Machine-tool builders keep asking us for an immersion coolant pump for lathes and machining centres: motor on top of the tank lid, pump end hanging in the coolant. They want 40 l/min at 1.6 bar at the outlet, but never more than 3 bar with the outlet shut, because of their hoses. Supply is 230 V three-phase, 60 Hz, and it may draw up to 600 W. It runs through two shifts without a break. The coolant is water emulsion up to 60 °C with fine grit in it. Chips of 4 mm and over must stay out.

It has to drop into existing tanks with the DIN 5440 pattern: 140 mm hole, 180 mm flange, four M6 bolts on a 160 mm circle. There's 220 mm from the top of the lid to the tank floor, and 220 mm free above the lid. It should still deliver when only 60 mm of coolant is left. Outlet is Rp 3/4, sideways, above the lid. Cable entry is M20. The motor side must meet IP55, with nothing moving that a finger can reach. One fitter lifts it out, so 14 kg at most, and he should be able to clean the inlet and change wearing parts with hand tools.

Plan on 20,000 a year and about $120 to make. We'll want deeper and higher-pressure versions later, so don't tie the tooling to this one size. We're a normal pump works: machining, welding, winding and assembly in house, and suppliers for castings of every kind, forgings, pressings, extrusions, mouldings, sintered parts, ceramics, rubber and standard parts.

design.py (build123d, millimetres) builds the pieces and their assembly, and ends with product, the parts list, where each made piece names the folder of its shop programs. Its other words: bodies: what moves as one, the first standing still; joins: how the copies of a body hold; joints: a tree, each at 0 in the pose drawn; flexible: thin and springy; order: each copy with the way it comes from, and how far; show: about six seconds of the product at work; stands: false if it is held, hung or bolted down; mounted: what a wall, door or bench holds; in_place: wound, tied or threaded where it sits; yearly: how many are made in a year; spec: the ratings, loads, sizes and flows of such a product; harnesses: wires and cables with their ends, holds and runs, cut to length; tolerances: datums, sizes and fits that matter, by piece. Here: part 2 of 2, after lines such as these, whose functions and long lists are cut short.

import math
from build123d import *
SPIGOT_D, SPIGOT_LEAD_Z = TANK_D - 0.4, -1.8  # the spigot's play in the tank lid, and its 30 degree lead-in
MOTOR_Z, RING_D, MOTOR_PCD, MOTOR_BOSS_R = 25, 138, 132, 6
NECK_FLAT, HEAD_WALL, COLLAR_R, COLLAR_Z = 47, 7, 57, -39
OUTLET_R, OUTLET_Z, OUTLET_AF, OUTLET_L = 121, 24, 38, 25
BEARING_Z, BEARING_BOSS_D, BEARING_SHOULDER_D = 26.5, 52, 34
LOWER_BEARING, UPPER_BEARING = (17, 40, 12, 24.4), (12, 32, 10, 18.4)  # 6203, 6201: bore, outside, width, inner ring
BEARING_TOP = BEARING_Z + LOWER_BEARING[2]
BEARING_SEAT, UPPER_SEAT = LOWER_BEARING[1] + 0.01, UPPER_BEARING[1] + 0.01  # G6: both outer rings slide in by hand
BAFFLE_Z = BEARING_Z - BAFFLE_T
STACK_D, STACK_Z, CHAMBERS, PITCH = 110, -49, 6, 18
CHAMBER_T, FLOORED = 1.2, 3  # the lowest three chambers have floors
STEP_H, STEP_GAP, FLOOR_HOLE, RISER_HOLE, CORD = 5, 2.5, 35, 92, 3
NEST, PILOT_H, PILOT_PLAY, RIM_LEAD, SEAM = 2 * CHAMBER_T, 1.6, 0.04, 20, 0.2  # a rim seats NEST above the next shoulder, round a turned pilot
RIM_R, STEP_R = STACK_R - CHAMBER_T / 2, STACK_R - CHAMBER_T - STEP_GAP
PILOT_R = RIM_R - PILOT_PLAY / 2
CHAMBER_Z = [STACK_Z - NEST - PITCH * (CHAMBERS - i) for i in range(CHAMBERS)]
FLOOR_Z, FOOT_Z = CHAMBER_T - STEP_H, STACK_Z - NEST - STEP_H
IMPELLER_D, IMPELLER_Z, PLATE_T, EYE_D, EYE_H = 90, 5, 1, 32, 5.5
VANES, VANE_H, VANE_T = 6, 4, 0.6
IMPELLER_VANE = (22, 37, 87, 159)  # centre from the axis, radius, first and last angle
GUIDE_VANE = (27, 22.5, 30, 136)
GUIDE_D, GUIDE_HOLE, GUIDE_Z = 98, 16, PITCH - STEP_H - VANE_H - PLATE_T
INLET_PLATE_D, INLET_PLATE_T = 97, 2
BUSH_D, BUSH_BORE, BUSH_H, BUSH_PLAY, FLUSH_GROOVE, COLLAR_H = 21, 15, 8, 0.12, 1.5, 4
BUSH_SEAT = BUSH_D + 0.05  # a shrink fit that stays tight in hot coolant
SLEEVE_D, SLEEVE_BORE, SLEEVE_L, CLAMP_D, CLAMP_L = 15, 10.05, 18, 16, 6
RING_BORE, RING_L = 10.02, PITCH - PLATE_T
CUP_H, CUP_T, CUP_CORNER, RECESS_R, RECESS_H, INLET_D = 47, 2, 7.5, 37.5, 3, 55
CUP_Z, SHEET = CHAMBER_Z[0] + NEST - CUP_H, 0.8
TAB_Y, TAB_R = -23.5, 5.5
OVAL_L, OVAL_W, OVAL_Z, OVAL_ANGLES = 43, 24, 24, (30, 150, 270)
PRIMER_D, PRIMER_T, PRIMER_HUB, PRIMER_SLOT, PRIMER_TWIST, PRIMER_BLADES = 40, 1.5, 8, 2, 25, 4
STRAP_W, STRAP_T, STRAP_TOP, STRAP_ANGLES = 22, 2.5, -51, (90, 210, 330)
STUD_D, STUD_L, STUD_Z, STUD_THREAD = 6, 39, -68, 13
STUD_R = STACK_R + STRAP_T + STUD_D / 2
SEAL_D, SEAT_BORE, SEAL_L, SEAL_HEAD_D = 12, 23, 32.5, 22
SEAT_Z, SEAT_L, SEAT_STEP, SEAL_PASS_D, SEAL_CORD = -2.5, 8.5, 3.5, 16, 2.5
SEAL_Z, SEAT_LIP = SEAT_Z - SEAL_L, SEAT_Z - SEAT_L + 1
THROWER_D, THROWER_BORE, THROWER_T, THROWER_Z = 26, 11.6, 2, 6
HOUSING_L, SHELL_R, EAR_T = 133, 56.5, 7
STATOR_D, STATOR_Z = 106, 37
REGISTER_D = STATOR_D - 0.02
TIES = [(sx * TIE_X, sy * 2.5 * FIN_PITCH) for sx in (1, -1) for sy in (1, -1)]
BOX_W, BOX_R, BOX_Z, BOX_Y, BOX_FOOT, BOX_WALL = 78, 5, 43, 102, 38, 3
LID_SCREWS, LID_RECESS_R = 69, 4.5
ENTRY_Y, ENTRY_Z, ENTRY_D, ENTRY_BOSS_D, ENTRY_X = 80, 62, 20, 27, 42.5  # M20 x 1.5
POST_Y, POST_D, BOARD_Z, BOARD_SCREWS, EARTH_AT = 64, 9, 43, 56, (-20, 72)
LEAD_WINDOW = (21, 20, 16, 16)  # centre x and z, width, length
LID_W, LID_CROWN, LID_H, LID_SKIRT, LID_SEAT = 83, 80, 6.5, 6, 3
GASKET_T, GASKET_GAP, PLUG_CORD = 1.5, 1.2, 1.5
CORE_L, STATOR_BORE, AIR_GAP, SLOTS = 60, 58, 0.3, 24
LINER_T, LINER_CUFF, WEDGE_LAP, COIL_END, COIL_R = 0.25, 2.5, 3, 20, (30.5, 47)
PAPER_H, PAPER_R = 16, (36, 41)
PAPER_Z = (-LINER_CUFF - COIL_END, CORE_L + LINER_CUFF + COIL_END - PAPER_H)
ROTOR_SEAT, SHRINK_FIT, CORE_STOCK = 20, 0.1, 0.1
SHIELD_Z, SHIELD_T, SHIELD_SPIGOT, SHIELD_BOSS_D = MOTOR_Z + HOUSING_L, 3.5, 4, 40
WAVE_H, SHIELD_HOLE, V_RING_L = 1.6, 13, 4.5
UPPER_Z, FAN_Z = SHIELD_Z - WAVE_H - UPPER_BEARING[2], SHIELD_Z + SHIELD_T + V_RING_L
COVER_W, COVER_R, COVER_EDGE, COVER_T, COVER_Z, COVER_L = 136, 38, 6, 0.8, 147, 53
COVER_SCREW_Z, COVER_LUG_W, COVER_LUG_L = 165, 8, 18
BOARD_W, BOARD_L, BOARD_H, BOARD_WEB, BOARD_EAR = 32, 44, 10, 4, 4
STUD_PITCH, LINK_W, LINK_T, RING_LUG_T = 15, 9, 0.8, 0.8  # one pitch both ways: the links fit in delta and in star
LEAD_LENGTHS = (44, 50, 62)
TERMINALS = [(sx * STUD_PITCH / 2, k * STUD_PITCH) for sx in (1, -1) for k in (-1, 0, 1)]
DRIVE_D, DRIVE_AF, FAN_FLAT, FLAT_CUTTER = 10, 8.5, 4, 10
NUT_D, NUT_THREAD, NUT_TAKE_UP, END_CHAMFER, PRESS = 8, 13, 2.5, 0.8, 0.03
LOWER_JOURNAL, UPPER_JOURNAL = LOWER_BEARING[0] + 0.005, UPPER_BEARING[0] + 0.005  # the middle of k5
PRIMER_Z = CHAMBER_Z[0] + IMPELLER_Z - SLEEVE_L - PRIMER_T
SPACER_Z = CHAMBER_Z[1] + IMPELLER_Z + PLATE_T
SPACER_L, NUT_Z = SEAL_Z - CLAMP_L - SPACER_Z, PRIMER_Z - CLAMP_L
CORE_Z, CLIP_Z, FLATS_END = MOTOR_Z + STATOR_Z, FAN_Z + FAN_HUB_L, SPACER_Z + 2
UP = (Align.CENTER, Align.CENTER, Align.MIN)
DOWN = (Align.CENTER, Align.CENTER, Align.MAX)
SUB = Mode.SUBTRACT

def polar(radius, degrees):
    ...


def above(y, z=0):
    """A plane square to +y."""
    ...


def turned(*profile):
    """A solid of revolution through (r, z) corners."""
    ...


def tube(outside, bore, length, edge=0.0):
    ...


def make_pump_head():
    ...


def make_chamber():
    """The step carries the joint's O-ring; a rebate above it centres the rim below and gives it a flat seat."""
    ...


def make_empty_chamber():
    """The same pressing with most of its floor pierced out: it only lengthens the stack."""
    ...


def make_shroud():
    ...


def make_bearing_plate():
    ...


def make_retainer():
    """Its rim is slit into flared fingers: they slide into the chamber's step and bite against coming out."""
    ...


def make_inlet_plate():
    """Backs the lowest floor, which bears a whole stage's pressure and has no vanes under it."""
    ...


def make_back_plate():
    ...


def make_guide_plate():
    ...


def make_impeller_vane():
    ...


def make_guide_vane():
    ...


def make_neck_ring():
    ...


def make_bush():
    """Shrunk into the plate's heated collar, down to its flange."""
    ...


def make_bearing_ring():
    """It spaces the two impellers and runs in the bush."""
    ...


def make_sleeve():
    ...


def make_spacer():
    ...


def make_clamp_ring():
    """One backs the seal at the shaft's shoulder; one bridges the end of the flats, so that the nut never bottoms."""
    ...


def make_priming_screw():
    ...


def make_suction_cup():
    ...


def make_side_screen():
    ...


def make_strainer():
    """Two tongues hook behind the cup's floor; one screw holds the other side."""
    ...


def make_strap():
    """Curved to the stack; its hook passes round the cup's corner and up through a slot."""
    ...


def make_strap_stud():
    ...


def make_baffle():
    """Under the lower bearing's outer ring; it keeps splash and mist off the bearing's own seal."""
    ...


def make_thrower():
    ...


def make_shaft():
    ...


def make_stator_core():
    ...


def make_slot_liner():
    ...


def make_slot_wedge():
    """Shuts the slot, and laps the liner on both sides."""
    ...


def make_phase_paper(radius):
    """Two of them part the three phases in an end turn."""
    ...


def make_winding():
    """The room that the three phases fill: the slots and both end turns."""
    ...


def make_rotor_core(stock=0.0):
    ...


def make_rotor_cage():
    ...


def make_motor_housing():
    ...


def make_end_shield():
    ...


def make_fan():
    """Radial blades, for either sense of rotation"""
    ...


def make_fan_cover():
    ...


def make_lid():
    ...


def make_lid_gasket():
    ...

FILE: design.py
def board_body():
    """Hexagon pockets keep the six studs from turning"""
    with BuildPart() as board:
        with BuildSketch():
            RectangleRounded(BOARD_W, BOARD_L, 3)
        extrude(amount=BOARD_H, taper=1.5)
        with BuildSketch():
            SlotOverall(BOARD_SCREWS + POST_D + 1, POST_D + 1, rotation=90)
        extrude(amount=BOARD_EAR, taper=1.5)
        with BuildSketch(Plane.XY.offset(BOARD_H - BOARD_WEB)):
            with Locations(TERMINALS):
                RegularPolygon(3.6, 6, major_radius=False)
        extrude(amount=BOARD_WEB - BOARD_H, taper=-1.5, mode=SUB)
    return board.part


def make_terminal_board():
    with BuildPart() as board:
        add(board_body())
        with Locations(*TERMINALS, (0, BOARD_SCREWS / 2), (0, -BOARD_SCREWS / 2)):
            Cone(2.3, 2.1, BOARD_H, align=UP, mode=SUB)
    return board.part


def make_link():
    with BuildPart() as link:
        with BuildSketch():
            SlotCenterToCenter(STUD_PITCH, LINK_W)
            with GridLocations(STUD_PITCH, 0, 2, 1):
                Circle(2.15, mode=SUB)
        extrude(amount=LINK_T)
    return link.part


# ---- Bought parts

def make_screw(d, length, head_d, head_h, socket=0.0):
    """Button head with a hexagon socket, or pan head with a cross recess."""
    with BuildPart() as screw:
        Cylinder(head_d / 2, head_h, align=UP)
        fillet(screw.edges().sort_by(Axis.Z)[-1], head_h * (0.8 if socket else 0.55))
        Cylinder(d / 2, length, align=DOWN)
        with BuildSketch(Plane.XY.offset(head_h)):
            if socket:
                RegularPolygon(socket / 2, 6, major_radius=False)
            else:
                with PolarLocations(0, 2, 0, 180):
                    Rectangle(d, d / 4)
        extrude(amount=-0.6 * head_h, mode=SUB)
    return screw.part


def make_nut(d, flats, height, collar=0.0, sides=6):
    with BuildPart() as nut:
        with BuildSketch():
            RegularPolygon(flats / 2, sides, major_radius=False)
        extrude(amount=height)
        if collar:
            Cylinder(flats / 2 - 0.5, height + collar, align=UP)
        Hole(d / 2)
    return nut.part


def make_terminal_stud():
    with BuildPart() as bolt:
        with BuildSketch():
            RegularPolygon(3.5, 6, major_radius=False)
        extrude(amount=2.8)
        Cylinder(2, 16, align=DOWN)
    return bolt.part


def make_o_ring(bore, cord):
    with BuildPart() as ring:
        Torus((bore + cord) / 2, cord / 2)
    return ring.part


def make_bearing(bore, outside, width, inner):
    """Inner ring with its balls, and outer ring."""
    return (tube(inner, bore, width, 0.5) + Pos(Z=width / 2) * Torus(inner / 2, 1.5),
            tube(outside, inner + 0.1, width, 0.5) - Pos(Z=width / 2) * Torus(inner / 2, 1.55))


def make_seal_seat():
    outside, step, bore = SEAT_BORE / 2 - 0.1, SEAT_BORE / 2 - 0.8 * SEAL_CORD, SEAL_D / 2 + 0.75
    return turned((bore, 0), (outside, 0), (outside, SEAT_L - SEAT_STEP), (step, SEAT_L - SEAT_STEP), (step, SEAT_L), (bore, SEAT_L))


def make_seal_head():
    """Face, bellows and spring, retained as one; the bellows' tail grips the shaft and drives it."""
    bore, outside, length = SEAL_D / 2, SEAL_HEAD_D / 2, SEAL_L - SEAT_L
    with BuildPart() as head:
        add(turned((bore, 0), (outside, 0), (outside, 3), (outside - 2, 3), (outside - 2, length - 8), (outside, length - 8), (outside, length - 1),
                   (outside - 2, length - 1), (outside - 2, length), (bore + 0.75, length), (bore + 0.75, 6), (bore, 6)))
        with Locations([(0, 0, z) for z in (4.5, 9.5, 14.5)]):
            Torus(outside - 1.5, 0.8)
    return head.part


def make_wave_washer():
    wave, turns = (WAVE_H - 0.4) / 2, range(0, 360, 10)
    rims = [Edge.make_spline([(*polar(r, a), wave + polar(wave, 3 * a)[0]) for a in turns], periodic=True) for r in (13.2, 15.8)]
    with BuildPart() as washer:
        extrude(Face.make_surface_from_curves(*rims), amount=0.4, dir=(0, 0, 1))
    return washer.part


def make_split_ring(outside, bore, thickness, gap):
    """A circlip, or a spring washer pressed flat."""
    with BuildPart() as ring:
        add(tube(outside, bore, thickness))
        Box(outside, gap, thickness, align=(Align.MIN, Align.CENTER, Align.MIN), mode=SUB)
    return ring.part


def make_v_ring():
    """Stretched on the shaft; its lip presses on the end shield, at z = 0."""
    return turned((5.8, 1.3), (6.6, 1.3), (8.7, -0.2), (9, 0.2), (7.3, 1.6), (9, 2), (8, V_RING_L), (5.8, V_RING_L))


def make_entry_plug():
    with BuildPart() as plug:
        Cylinder(12.5, 5, align=UP)
        fillet(plug.edges().sort_by(Axis.Z)[-1], 1)
        Cylinder(ENTRY_D / 2, 7, align=DOWN)
        add(tube(24, ENTRY_D, 0.8 * PLUG_CORD), mode=SUB)
        with Locations((0, 0, 5)):
            Box(12, 1.6, 2.5, align=DOWN, mode=SUB)
    return plug.part


TILT = 19.5
AXIS_H = Vector(OUTLET_R, OUTLET_Z + OUTLET_AF / math.sqrt(3) - 0.5).dot(Vector(polar(1, TILT)))
POSE = Pos(Z=AXIS_H) * Rot(Y=TILT) * Plane((0, 0, 0), x_dir=(0, 1, 0), z_dir=(1, 0, 0)).location


def at(x, y, z):
    return list((POSE * Pos(x, y, z)).position)


def way(x, y, z):
    return list(Vector(at(x, y, z)) - Vector(at(0, 0, 0)))


def level(z, turn=0):
    return POSE * Pos(Z=z) * Rot(Z=turn)


def in_box(y, z=BOX_Z):
    return level(MOTOR_Z) * above(y, z).location


BOARD_TOP = POST_Y + BOARD_H
LINK_Y = BOARD_TOP + 3.2
LOCK_Y = LINK_Y + LINK_T + RING_LUG_T

if __name__ == "__main__":
    chamber, empty_chamber, chamber_seal, clamp_ring = make_chamber(), make_empty_chamber(), make_o_ring(2 * STEP_R, CORD), make_clamp_ring()
    back_plate, shroud, impeller_vane, guide_vane = make_back_plate(), make_shroud(), make_impeller_vane(), make_guide_vane()
    neck_ring, retainer, screen, strap, stud = make_neck_ring(), make_retainer(), make_side_screen(), make_strap(), make_strap_stud()
    lower, upper, liner, link = make_bearing(*LOWER_BEARING), make_bearing(*UPPER_BEARING), make_slot_liner(), make_link()
    motor_screw, cover_screw, wedge = make_screw(6, 16, 10.5, 3.3, 4), make_screw(4, 8, 7.6, 2.2, 2.5), make_slot_wedge()
    pan_screw, spring_washer = {length: make_screw(4, length, 8, 3.1) for length in (8, 10, 12)}, make_split_ring(7.6, 4.1, 0.9, 0.3)
    strap_nut, strap_washer, terminal_nut, terminal_stud = make_nut(6, 10, 5.2), tube(12, 6.4, 1.6), make_nut(4, 7, 3.2), make_terminal_stud()
    inner_paper, outer_paper = [make_phase_paper(r) for r in PAPER_R]
    stages, flip, vanes = CHAMBER_Z[:2], Rot(X=180), range(0, 360, 360 // VANES)
    lid_screws = GridLocations(LID_SCREWS, LID_SCREWS, 2, 2).locations
    earth, entry = in_box(POST_Y, EARTH_AT[1]) * Pos(EARTH_AT[0], 0), level(MOTOR_Z + ENTRY_Z) * Pos(-ENTRY_X, ENTRY_Y) * Rot(Y=-90)
    assembly = Compound(children=[
        POSE * make_pump_head(),  # Pump head-1
        *[level(z) * chamber for z in CHAMBER_Z[:FLOORED]],  # Chamber
        *[level(z) * empty_chamber for z in CHAMBER_Z[FLOORED:]],  # Empty chamber
        level(stages[0] - STEP_H - INLET_PLATE_T) * make_inlet_plate(),  # Inlet plate-1
        *[level(z + PITCH - 2) * chamber_seal for z in CHAMBER_Z],  # Chamber seal
        *[level(z + FLOOR_Z) * neck_ring for z in stages],  # Neck ring
        *[level(z + FLOOR_Z) * retainer for z in stages],  # Retainer
        *[level(z + IMPELLER_Z) * back_plate for z in stages],  # Back plate
        *[level(z + IMPELLER_Z - VANE_H, a) * Pos(IMPELLER_VANE[0], 0) * impeller_vane for z in stages for a in vanes],  # Impeller vane
        *[level(z + IMPELLER_Z - VANE_H) * shroud for z in stages],  # Shroud
        *[level(z + GUIDE_Z + PLATE_T, a) * Pos(GUIDE_VANE[0], 0) * guide_vane for z in stages for a in vanes],  # Guide vane
        level(stages[0] + GUIDE_Z) * make_bearing_plate(),  # Bearing plate-1
        level(stages[0] + GUIDE_Z) * make_bush(),  # Bush-1
        level(stages[1] + GUIDE_Z) * make_guide_plate(),  # Guide plate-1
        level(PRIMER_Z + PRIMER_T) * make_sleeve(),  # Sleeve-1
        level(stages[0] + IMPELLER_Z + PLATE_T) * make_bearing_ring(),  # Bearing ring-1
        level(SPACER_Z) * make_spacer(),  # Spacer-1
        level(PRIMER_Z) * make_priming_screw(),  # Priming screw-1
        *[level(z) * clamp_ring for z in (SEAL_Z - CLAMP_L, NUT_Z)],  # Clamp ring
        level(NUT_Z) * flip * tube(16, 8.4, 1.6),  # Shaft washer-1
        level(NUT_Z - 1.6) * flip * make_nut(8, 13, 6.8, 2.4),  # Shaft nut-1
        level(CUP_Z) * make_suction_cup(),  # Suction cup-1
        *[level(CUP_Z + OVAL_Z, a) * screen for a in OVAL_ANGLES],  # Side screen
        level(CUP_Z + RECESS_H - SHEET) * make_strainer(),  # Strainer-1
        level(CUP_Z + RECESS_H - SHEET) * Pos(0, TAB_Y) * flip * pan_screw[8],  # Strainer screw, thread lock-1
        level(CUP_Z + RECESS_H + CUP_T) * Pos(0, TAB_Y) * make_nut(4, 7, 3.5, sides=4),  # Weld nut-1
        *[level(CUP_Z, a) * strap for a in STRAP_ANGLES],  # Strap
        *[level(STUD_Z, a) * Pos(STUD_R, 0) * stud for a in STRAP_ANGLES],  # Strap stud
        *[level(COLLAR_Z, a) * Pos(STUD_R, 0) * strap_washer for a in STRAP_ANGLES],  # Strap washer
        *[level(COLLAR_Z + 1.6, a) * Pos(STUD_R, 0) * strap_nut for a in STRAP_ANGLES],  # Strap nut, thread lock
        level(SEAT_Z - SEAT_L) * make_seal_seat(),  # Seal seat-1
        level(SEAT_Z - SEAT_STEP / 2) * make_o_ring(18.5, SEAL_CORD),  # Seat O-ring-1
        level(SEAL_Z) * make_seal_head(),  # Seal head-1
        level(BAFFLE_Z) * make_baffle(),  # Baffle-1
        level(THROWER_Z) * make_thrower(),  # Thrower-1
        POSE * make_shaft(),  # Shaft-1
        level(BEARING_Z) * lower[0],  # Lower inner ring-1
        level(BEARING_Z) * lower[1],  # Lower outer ring-1
        level(UPPER_Z) * upper[0],  # Upper inner ring-1
        level(UPPER_Z) * upper[1],  # Upper outer ring-1
        level(UPPER_Z + UPPER_BEARING[2]) * make_wave_washer(),  # Wave washer-1
        level(CORE_Z) * make_rotor_core(),  # Rotor core-1
        level(CORE_Z) * make_rotor_cage(),  # Rotor cage-1
        level(CORE_Z) * make_stator_core(),  # Stator core-1
        *[level(CORE_Z - LINER_CUFF, 360 * k / SLOTS) * liner for k in range(SLOTS)],  # Slot liner
        *[level(CORE_Z - LINER_CUFF, 360 * k / SLOTS) * wedge for k in range(SLOTS)],  # Slot wedge
        level(CORE_Z) * make_winding(),  # Winding-1
        *[level(CORE_Z + z) * inner_paper for z in PAPER_Z],  # Inner phase paper
        *[level(CORE_Z + z) * outer_paper for z in PAPER_Z],  # Outer phase paper
        level(MOTOR_Z) * make_motor_housing(),  # Motor housing-1
        *[level(MOTOR_Z + EAR_T, a) * Pos(MOTOR_PCD / 2, 0) * motor_screw for a in range(45, 360, 90)],  # Motor screw, thread lock
        level(SHIELD_Z) * make_end_shield(),  # End shield-1
        *[level(SHIELD_Z + SHIELD_T) * Pos(x, y) * pan_screw[10] for x, y in TIES],  # Shield screw, thread lock
        level(SHIELD_Z + SHIELD_T) * make_v_ring(),  # V-ring-1
        level(FAN_Z) * make_fan(),  # Fan-1
        level(CLIP_Z) * make_split_ring(13.2, DRIVE_D - 0.4, 1, 2),  # Fan circlip-1
        level(COVER_Z) * make_fan_cover(),  # Fan cover-1
        *[level(COVER_SCREW_Z, a) * Pos(COVER_W / 2, 0) * Rot(Y=90) * cover_screw for a in (0, 180)],  # Cover screw, thread lock
        in_box(POST_Y, BOARD_Z) * make_terminal_board(),  # Terminal board-1
        *[in_box(POST_Y + BOARD_EAR, BOARD_Z + s * BOARD_SCREWS / 2) * pan_screw[10] for s in (-1, 1)],  # Board screw, thread lock
        *[in_box(BOARD_TOP - BOARD_WEB, BOARD_Z) * Pos(x, y) * flip * terminal_stud for x, y in TERMINALS],  # Terminal stud
        *[in_box(y, BOARD_Z) * Pos(*p) * terminal_nut for y in (BOARD_TOP, LOCK_Y + 0.9) for p in TERMINALS],  # Terminal nut
        *[in_box(LOCK_Y, BOARD_Z) * Pos(*p) * spring_washer for p in TERMINALS],  # Terminal washer
        *[in_box(LINK_Y, BOARD_Z) * Pos(0, y) * link for _, y in TERMINALS[:3]],  # Link
        earth * tube(9, 4.3, 0.8),  # Earth washer-1
        earth * Pos(Z=0.8) * spring_washer,  # Earth spring washer-1
        earth * Pos(Z=0.8 + 0.9) * pan_screw[8],  # Earth screw-1
        in_box(BOX_Y) * make_lid_gasket(),  # Lid gasket-1
        in_box(BOX_Y + GASKET_GAP) * make_lid(),  # Lid-1
        *[in_box(BOX_Y + GASKET_GAP + LID_SEAT) * place * pan_screw[12] for place in lid_screws],  # Lid screw
        entry * Rot(Z=-60) * make_entry_plug(),  # Entry plug-1
        entry * Pos(Z=0.4 * PLUG_CORD) * make_o_ring(ENTRY_D, PLUG_CORD),  # Plug seal-1
    ])


def copies(piece, first, last):
    return [f"{piece}-{k}" for k in range(first, last + 1)]


def put(names, side=None, travel=30):
    step = {"put": [names] if isinstance(names, str) else names}
    return {**step, "from": way(*side), "travel": travel} if side else step


def made(piece, material, finish, **more):
    return {piece: {"folder": piece.lower().replace(" ", "_"), "material": material, "finish": finish, **more}}


def thread(male, d, pitch, start, end):
    return {"male": male, "d": d, "pitch": pitch, "from": list(start), "to": list(end)}


def o_ring(size):
    return {"bought": f"ORING {size}", "material": "rubber FKM", "finish": "black rubber"}


def stainless(size):
    return {"bought": size, "material": "stainless steel 304", "finish": "stainless steel"}


def stage_vanes(piece, stage):
    return copies(piece, VANES * (stage - 1) + 1, VANES * stage)


def papers(end):
    return [f"Inner phase paper-{end}", f"Outer phase paper-{end}"]


def spring_lock():
    return {"bought": "spring lock washer M4, DIN 127 B, 4.1 x 7.6 x 0.9", "material": "zinc steel", "finish": "zinc steel", "grams": 0.2}


def held(*features, datum=None):
    return {"general": "ISO 2768-mK", "features": list(features), **({"datums": [list(datum)]} if datum else {})}


def fit(d, z, size, **more):
    return {"at": [0, d / 2, z], "size": size, **more}


def place(d, z, band=0.05):
    return {"at": [0, d / 2, z], "place": band}


def lead(number, name, colour):
    """A winding lead, up through a window in the box's floor to its stud."""
    x, row = TERMINALS[number]
    side, z, rank = math.copysign(1, x), MOTOR_Z + BOARD_Z - row, 2 - number % 3
    out, start = side * (LEAD_WINDOW[0] - 4 + 4 * rank), MOTOR_Z + LEAD_WINDOW[1]
    return {"name": f"Lead {name}", "after": "Link-1",
            "ends": {"coil": {"on": "Winding-1", "by": "lead", "at": at(out, math.sqrt(COIL_R[1] ** 2 - out ** 2), start), "out": way(0, 1, 0)},
                     "stud": {"on": f"Terminal stud-{number + 1}", "by": "ring M4", "at": at(x, LINK_Y + LINK_T, z), "out": way(side, 0, -0.6), "row": way(0, 1, 0)}},
            "runs": [{"via": ["coil", LEAD_LENGTHS[rank], "stud"], "cover": "sleeve"}],
            "wires": [[name, "coil.1", "stud.1", f"AWG20 silicone {colour}", 1]]}


MOTOR_END, TANK_END, LID_SIDE = (0, 0, 1), (0, 0, -1), (0, 1, 0)
SS, STEEL, BLACK = "stainless steel 304", "stainless steel", "#1e1f21 paint"
STEPS = [*copies("Chamber", 2, FLOORED), *copies("Empty chamber", 1, CHAMBERS - FLOORED), "Pump head-1"]
LINERS, WEDGES = copies("Slot liner", 1, SLOTS), copies("Slot wedge", 1, SLOTS)
LEAD_COLOURS = ("black", "blue", "brown", "yellow", "white", "orange")

product = {
    "name": "Multistage immersion coolant pump",
    "yearly": 20000,
    "pieces": {
        **made("Pump head", "cast iron", BLACK), **made("Motor housing", "aluminium A380", BLACK),
        **made("End shield", "aluminium A380", "aluminium"), **made("Lid", "aluminium A380", BLACK),
        **made("Fan cover", "steel DC01", "#2b2c2e paint"), **made("Fan", "PA6-GF30", "black plastic"),
        **made("Chamber", SS, STEEL), **made("Empty chamber", SS, STEEL), **made("Inlet plate", SS, STEEL),
        **made("Retainer", SS, STEEL, flexible=True), **made("Neck ring", "PTFE", "white plastic"),
        **made("Back plate", SS, STEEL), **made("Impeller vane", SS, STEEL), **made("Shroud", SS, STEEL),
        **made("Guide vane", SS, STEEL), **made("Guide plate", SS, STEEL), **made("Bearing plate", SS, STEEL),
        **made("Bush", "ceramic Al2O3", "white ceramic"), **made("Bearing ring", "ceramic SiC", "dark grey ceramic"),
        **made("Sleeve", SS, STEEL), **made("Spacer", SS, STEEL), **made("Clamp ring", "stainless steel 303", STEEL),
        **made("Priming screw", SS, STEEL), **made("Suction cup", SS, STEEL), **made("Side screen", SS, STEEL),
        **made("Strainer", SS, STEEL), **made("Strap", SS, STEEL), **made("Strap stud", SS, STEEL),
        **made("Thrower", "rubber NBR", "black rubber"), **made("Baffle", SS, STEEL),
        **made("Shaft", "stainless steel 420", STEEL),
        **made("Stator core", "electrical steel M400-50A", "grey paint"), **made("Rotor core", "electrical steel M400-50A", "grey paint"),
        **made("Rotor cage", "aluminium A356", "aluminium"),
        **made("Winding", "copper winding", "copper"), **made("Slot liner", "polyester film", "white plastic"),
        **made("Slot wedge", "polyester film", "white plastic"),
        **made("Inner phase paper", "polyester film", "white plastic"), **made("Outer phase paper", "polyester film", "white plastic"),
        **made("Terminal board", "bakelite", "black plastic"), **made("Link", "brass C260", "brass"),
        **made("Lid gasket", "rubber NBR", "black rubber"),
        "Chamber seal": o_ring("102x3"), "Seat O-ring": o_ring("18.5x2.5"), "Plug seal": o_ring("20x1.5"),
        "Seal seat": {"bought": "stationary seat of mechanical seal DIN 24960 KU 012, lapped", "material": "tungsten carbide",
                      "finish": "dark grey steel", "grams": 25},
        "Seal head": {"bought": "rotary unit of mechanical seal DIN 24960 KU 012, carbide face, FKM bellows, spring 30 N", "material": "stainless steel 316",
                      "finish": STEEL, "grams": 22},
        "V-ring": {"bought": "V-ring V-12A for a 12 mm shaft", "material": "rubber NBR", "finish": "black rubber", "grams": 0.5},
        "Shaft washer": stainless("ISO7089 M8"), "Shaft nut": stainless("ISO7040 M8"),  # tightened to 3 kN, about 5 Nm
        "Strap washer": stainless("ISO7089 M6"), "Strap nut, thread lock": stainless("ISO4032 M6"),  # tightened to 1.4 kN, 1.7 Nm
        "Weld nut": {**stainless("square weld nut DIN 928 M4"), "grams": 1, "threads": [thread(False, 4, 0.7, (0, 0, 0), (0, 0, 3.5))]},
        "Strainer screw, thread lock": stainless("ISO7045 M4x8"), "Motor screw, thread lock": stainless("ISO7380 M6x16"),
        "Shield screw, thread lock": stainless("ISO7045 M4x10"), "Cover screw, thread lock": stainless("ISO7380 M4x8"),
        "Board screw, thread lock": stainless("ISO7045 M4x10"), "Lid screw": stainless("ISO7045 M4x12"),
        "Earth screw": stainless("ISO7045 M4x8"), "Earth washer": stainless("ISO7089 M4"),
        "Earth spring washer": spring_lock(), "Terminal washer": spring_lock(),
        "Terminal stud": {"bought": "ISO4017 M4x16", "material": "brass", "finish": "brass"},
        "Terminal nut": {"bought": "ISO4032 M4", "material": "brass", "finish": "brass"},
        # both bearings are sealed and greased for life (2RS, C3); their seals and cages are left out
        "Lower inner ring": {"bought": "BEARING 6203"}, "Lower outer ring": {"bought": "BEARING 6203"},
        "Upper inner ring": {"bought": "BEARING 6201"}, "Upper outer ring": {"bought": "BEARING 6201"},
        "Wave washer": {"bought": "wave spring washer for bearing 6201, 31.6 x 26.4 x 0.4, 50 N", "material": "spring steel",
                        "finish": "bright steel", "grams": 0.7, "flexible": True},
        "Fan circlip": {"bought": "shaft circlip DIN 471 10 x 1", "material": "spring steel", "finish": "blackened steel", "grams": 0.4, "flexible": True},
        "Entry plug": {"bought": "blanking plug M20 x 1.5, slotted, IP68", "material": "PA6", "finish": "black plastic", "grams": 5,
                       "threads": [thread(True, ENTRY_D, 1.5, (0, 0, 0), (0, 0, -7))]},
    },
    "bodies": {
        "frame": ["Pump head-1"],
        "rotor": ["Shaft-1", "Rotor core-1", "Rotor cage-1", "Lower inner ring-1", "Upper inner ring-1", "Fan-1", "Fan circlip-1", "V-ring-1", "Thrower-1",
                  "Seal head-1", "Clamp ring-1", "Spacer-1", "Bearing ring-1", "Sleeve-1", "Clamp ring-2",
                  "Back plate-1", "Back plate-2", "Shroud-1", "Shroud-2", *copies("Impeller vane", 1, 2 * VANES),
                  "Priming screw-1", "Shaft washer-1", "Shaft nut-1"]},
    "joins": [
        # laser welds through the plates
        *[[v, f"{plate}-{k}", "weld"] for k in (1, 2) for v in stage_vanes("Impeller vane", k) for plate in ("Back plate", "Shroud")],
        *[[v, plate, "weld"] for k, under in ((1, "Bearing plate-1"), (2, "Guide plate-1"))
          for v in stage_vanes("Guide vane", k) for plate in (under, f"Chamber-{k + 1}")],
        ["Inlet plate-1", "Chamber-1", "weld"],  # a ring at its bore and one at its rim
        # spot welds, and the projection welds of nut and studs
        ["Weld nut-1", "Suction cup-1", "weld"],
        *[[f"Side screen-{k}", "Suction cup-1", "weld"] for k in (1, 2, 3)],
        *[[f"Strap stud-{k}", f"Strap-{k}", "weld"] for k in (1, 2, 3)],
        # the stator's varnish
        *[[liner, other, "glue"] for liner in LINERS for other in ("Stator core-1", "Winding-1")],
        *[[wedge, liner, "glue"] for wedge, liner in zip(WEDGES, LINERS)],
        *[[paper, "Winding-1", "glue"] for k in (1, 2) for paper in papers(k)],
        ["Lid gasket-1", "Lid-1", "glue"],  # so that it stays in place when the installer refits the lid
        ["Stator core-1", "Motor housing-1", "press"],  # shrunk into the heated housing, down to a shoulder
        ["Rotor cage-1", "Rotor core-1", "overmould"], ["Rotor core-1", "Shaft-1", "press"],
        ["Bush-1", "Bearing plate-1", "press"], ["Fan-1", "Shaft-1", "press"], ["Fan circlip-1", "Shaft-1", "snap"],
        *[[f"Retainer-{k}", f"Chamber-{k}", "press"] for k in (1, 2)],
        ["Lower inner ring-1", "Shaft-1", "press"], ["Upper inner ring-1", "Shaft-1", "press"],
        # rubber that holds by its stretch or squeeze
        ["Thrower-1", "Shaft-1", "press"], ["V-ring-1", "Shaft-1", "press"], ["Seal head-1", "Shaft-1", "press"],
        *[[f"Chamber seal-{k}", step, "press"] for k, step in enumerate(STEPS, 1)],
        *[["Seat O-ring-1", side, "press"] for side in ("Seal seat-1", "Pump head-1")]],
    "joints": [{"name": "shaft", "type": "hinge", "on": "frame", "moves": "rotor", "at": at(0, 0, BEARING_Z), "axis": way(*MOTOR_END)}],
    "order": [
        *[{"group": f"impeller {k}", "steps": [put(f"Back plate-{k}"), put(stage_vanes("Impeller vane", k), TANK_END), put(f"Shroud-{k}", TANK_END)]}
          for k in (1, 2)],
        {"group": "chamber 1", "steps": [put("Chamber-1"), put("Inlet plate-1", TANK_END), put("Neck ring-1", MOTOR_END), put("Retainer-1", MOTOR_END)]},
        {"group": "chamber 2", "steps": [put("Chamber-2"), put(stage_vanes("Guide vane", 1), TANK_END), put("Bearing plate-1", TANK_END),
                                         put("Bush-1", MOTOR_END), put("Neck ring-2", MOTOR_END), put("Retainer-2", MOTOR_END)]},
        {"group": "chamber 3", "steps": [put("Chamber-3"), put(stage_vanes("Guide vane", 2), TANK_END), put("Guide plate-1", TANK_END)]},
        {"group": "cup", "steps": [put("Suction cup-1"), put("Weld nut-1", MOTOR_END, CUP_H),
                                   *[{"put": [f"Side screen-{k}"], "path": [way(*polar(-10, a), 0), way(0, 0, CUP_H)]} for k, a in enumerate(OVAL_ANGLES, 1)]]},
        *[{"group": f"strap {k}", "steps": [put(f"Strap-{k}"), put(f"Strap stud-{k}", (*polar(1, a), 0))]} for k, a in enumerate(STRAP_ANGLES, 1)],
        # the coils are wound on formers and drawn into the slots together with the wedges
        {"group": "stator", "steps": [put("Stator core-1"), *[put(liner, MOTOR_END, 70) for liner in LINERS], put(WEDGES, MOTOR_END, 70),
                                      {"put": ["Winding-1"], "in_place": "wound"}, put(papers(1), TANK_END), put(papers(2), MOTOR_END)]},
        {"group": "board", "steps": [put("Terminal board-1"), put(copies("Terminal stud", 1, 6), (0, -1, 0)), put(copies("Terminal nut", 1, 6), LID_SIDE)]},
        {"group": "housing", "steps": [put("Motor housing-1"), put("@stator", MOTOR_END, 130), put("@board", LID_SIDE, 50),
                                       *[put(names, LID_SIDE, 50) for names in (
                                           copies("Board screw, thread lock", 1, 2), copies("Link", 1, 3), copies("Terminal washer", 1, 6),
                                           copies("Terminal nut", 7, 12), "Earth washer-1", "Earth spring washer-1", "Earth screw-1")]]},
        # the cage is cast in the raw core, not put in; grinding, paint and balancing follow
        {"group": "rotor", "steps": [put("Rotor core-1"), put("Rotor cage-1", MOTOR_END, 80), put("Shaft-1", TANK_END, 140),
                                     put(["Lower inner ring-1", "Lower outer ring-1"], TANK_END, 240), put("Baffle-1", TANK_END, 240),
                                     put("Thrower-1", TANK_END, 220), put(["Upper inner ring-1", "Upper outer ring-1"], MOTOR_END, 50)]},
        {"group": "seat", "steps": [put("Seal seat-1"), put("Seat O-ring-1", MOTOR_END)]},
        {"group": "lid", "steps": [put("Lid-1"), put("Lid gasket-1", (0, -1, 0))]},
        {"group": "plug", "steps": [put("Entry plug-1"), put("Plug seal-1", (1, 0, 0))]},
        # the motor's two spigots go together with sealing compound, which is no piece here
        put("Pump head-1"), put("@rotor", MOTOR_END, 240), put("@housing", MOTOR_END, 180), put(copies("Motor screw, thread lock", 1, 4), MOTOR_END, 150),
        put("Wave washer-1", MOTOR_END, 40), put("End shield-1", MOTOR_END, 50), put(copies("Shield screw, thread lock", 1, 4), MOTOR_END),
        # O-rings and bellows go on greased; a spanner on the fan's flat holds the shaft while its nut is tightened
        *[put(name, TANK_END, 200) for name in (
            "@seat", "Seal head-1", "Clamp ring-1", "Spacer-1",
            "Chamber seal-6", "Empty chamber-3", "Chamber seal-5", "Empty chamber-2", "Chamber seal-4", "Empty chamber-1",
            "Chamber seal-3", "@chamber 3",
            "@impeller 2", "Bearing ring-1", "Chamber seal-2", "@chamber 2", "@impeller 1", "Sleeve-1", "Chamber seal-1", "@chamber 1",
            "Priming screw-1", "Clamp ring-2", "Shaft washer-1", "Shaft nut-1", "@cup", "@strap 1", "@strap 2", "@strap 3")],
        *[{"put": [f"{piece}-{k}"], "path": [way(0, 0, 11), way(*polar(40, a), 0)]}
          for k, a in enumerate(STRAP_ANGLES, 1) for piece in ("Strap washer", "Strap nut, thread lock")],
        put("V-ring-1", MOTOR_END), put("Fan-1", MOTOR_END), put("Fan circlip-1", MOTOR_END), put("Fan cover-1", MOTOR_END, 60),
        put("Cover screw, thread lock-1", (1, 0, 0)), put("Cover screw, thread lock-2", (-1, 0, 0)),
        {"put": ["Strainer-1"], "path": [way(0, -4, 0), way(0, 0, -20)]}, put("Strainer screw, thread lock-1", TANK_END),
        put("@lid", LID_SIDE), put(copies("Lid screw", 1, 4), LID_SIDE), put("@plug", (-1, 0, 0))],
    # linked in delta; supply cable, gland, fuses and overload relay belong to the machine that the pump serves
    "harnesses": [lead(k, name, colour) for k, (name, colour) in enumerate(zip(("U1", "V1", "W1", "W2", "U2", "V2"), LEAD_COLOURS))],
    "show": [{"move": {"shaft": 2160}, "seconds": 6, "steady": True}],
    "tolerances": {
        "Pump head": held(fit(REGISTER_D, MOTOR_Z + 1, "js7"), fit(BEARING_SEAT, BEARING_Z + 6, "H6", ra=1.6), fit(2 * PILOT_R, STACK_Z - 1, "js7"),
                          fit(SPIGOT_D, SPIGOT_LEAD_Z / 2, [-0.1, 0.1]), fit(SEAT_BORE, SEAT_Z - 2, "H8", ra=1.6),
                          place(BEARING_SHOULDER_D + 2, BAFFLE_Z), place(STACK_D, STACK_Z), datum=(SHELL_R, 0, MOTOR_Z)),
        "Motor housing": held(fit(STATOR_D, 2, "H7"), fit(STATOR_D, HOUSING_L / 2, "JS7"), place(2 * SHELL_R - 2, HOUSING_L), datum=(SHELL_R - 1, 0, 0)),
        "End shield": held(fit(REGISTER_D, -2, "js7"), fit(UPPER_SEAT, -5, "H6", ra=1.6), place(UPPER_SEAT - 2, 0), datum=(SHELL_R - 1, 0, 0)),
        "Stator core": held(fit(STATOR_D + SHRINK_FIT, CORE_L / 2, "js7")),
        "Rotor core": held(fit(ROTOR_SEAT, CORE_L / 2, "JS6")),
        "Shaft": held(*[fit(d, z + 5, "js5", ra=0.4) for d, z in ((LOWER_JOURNAL, BEARING_Z), (ROTOR_SEAT + PRESS, CORE_Z), (UPPER_JOURNAL, UPPER_Z))],
                      fit(SEAL_D, SEAL_Z + 5, "h6", ra=0.4), fit(DRIVE_D, SEAL_Z - 5, "h6"),
                      place(UPPER_JOURNAL + 2, UPPER_Z), place(DRIVE_D + 0.5, SEAL_Z), datum=(ROTOR_SEAT / 2, 0, BEARING_TOP)),
        **dict.fromkeys(("Chamber", "Empty chamber"), held(fit(2 * PILOT_R, NEST - 0.5, "js7"), fit(2 * RIM_R, PITCH + NEST - 0.5, "JS7"),
                                                           place(2 * RIM_R + 0.4, PITCH + NEST, 0.03), datum=(RIM_R + 0.3, 0, NEST))),
        "Bearing plate": held(fit(BUSH_D, COLLAR_H - 1, "H7")),
        "Bush": held(fit(BUSH_SEAT, COLLAR_H / 2, "js6"), fit(BUSH_BORE, BUSH_H / 2, "H7", ra=0.4)),
        "Bearing ring": held(fit(BUSH_BORE - BUSH_PLAY, RING_L / 2, "h6", ra=0.4), fit(RING_BORE, RING_L / 2, "H7")),
        "Spacer": held(place(SLEEVE_D - 2, SPACER_L), datum=(SLEEVE_D / 2 - 1, 0, 0))},
    "stands": False, "mounted": ["Pump head-1"],
    "spec": {"volts": 230, "watts": 505, "ip": 55, "rpm": 3450, "grams": 12600,
             "mates": [["Pump head-1", "G3/4 port", at(0, -OUTLET_R, OUTLET_Z), way(0, -1, 0)],  # Rp 3/4
                       ["Pump head-1", "PCD 160"]],
             "loads": [{"joint": "shaft", "newton_metres": 1.2}, {"in": "Empty chamber-3", "bar": 2.7}],
             "flows": [{"of": "water", "bar": 2.7, "in": at(0, 12, CUP_Z + 12), "out": at(0, 5 - OUTLET_R, OUTLET_Z)}]},  # coolant emulsion
}
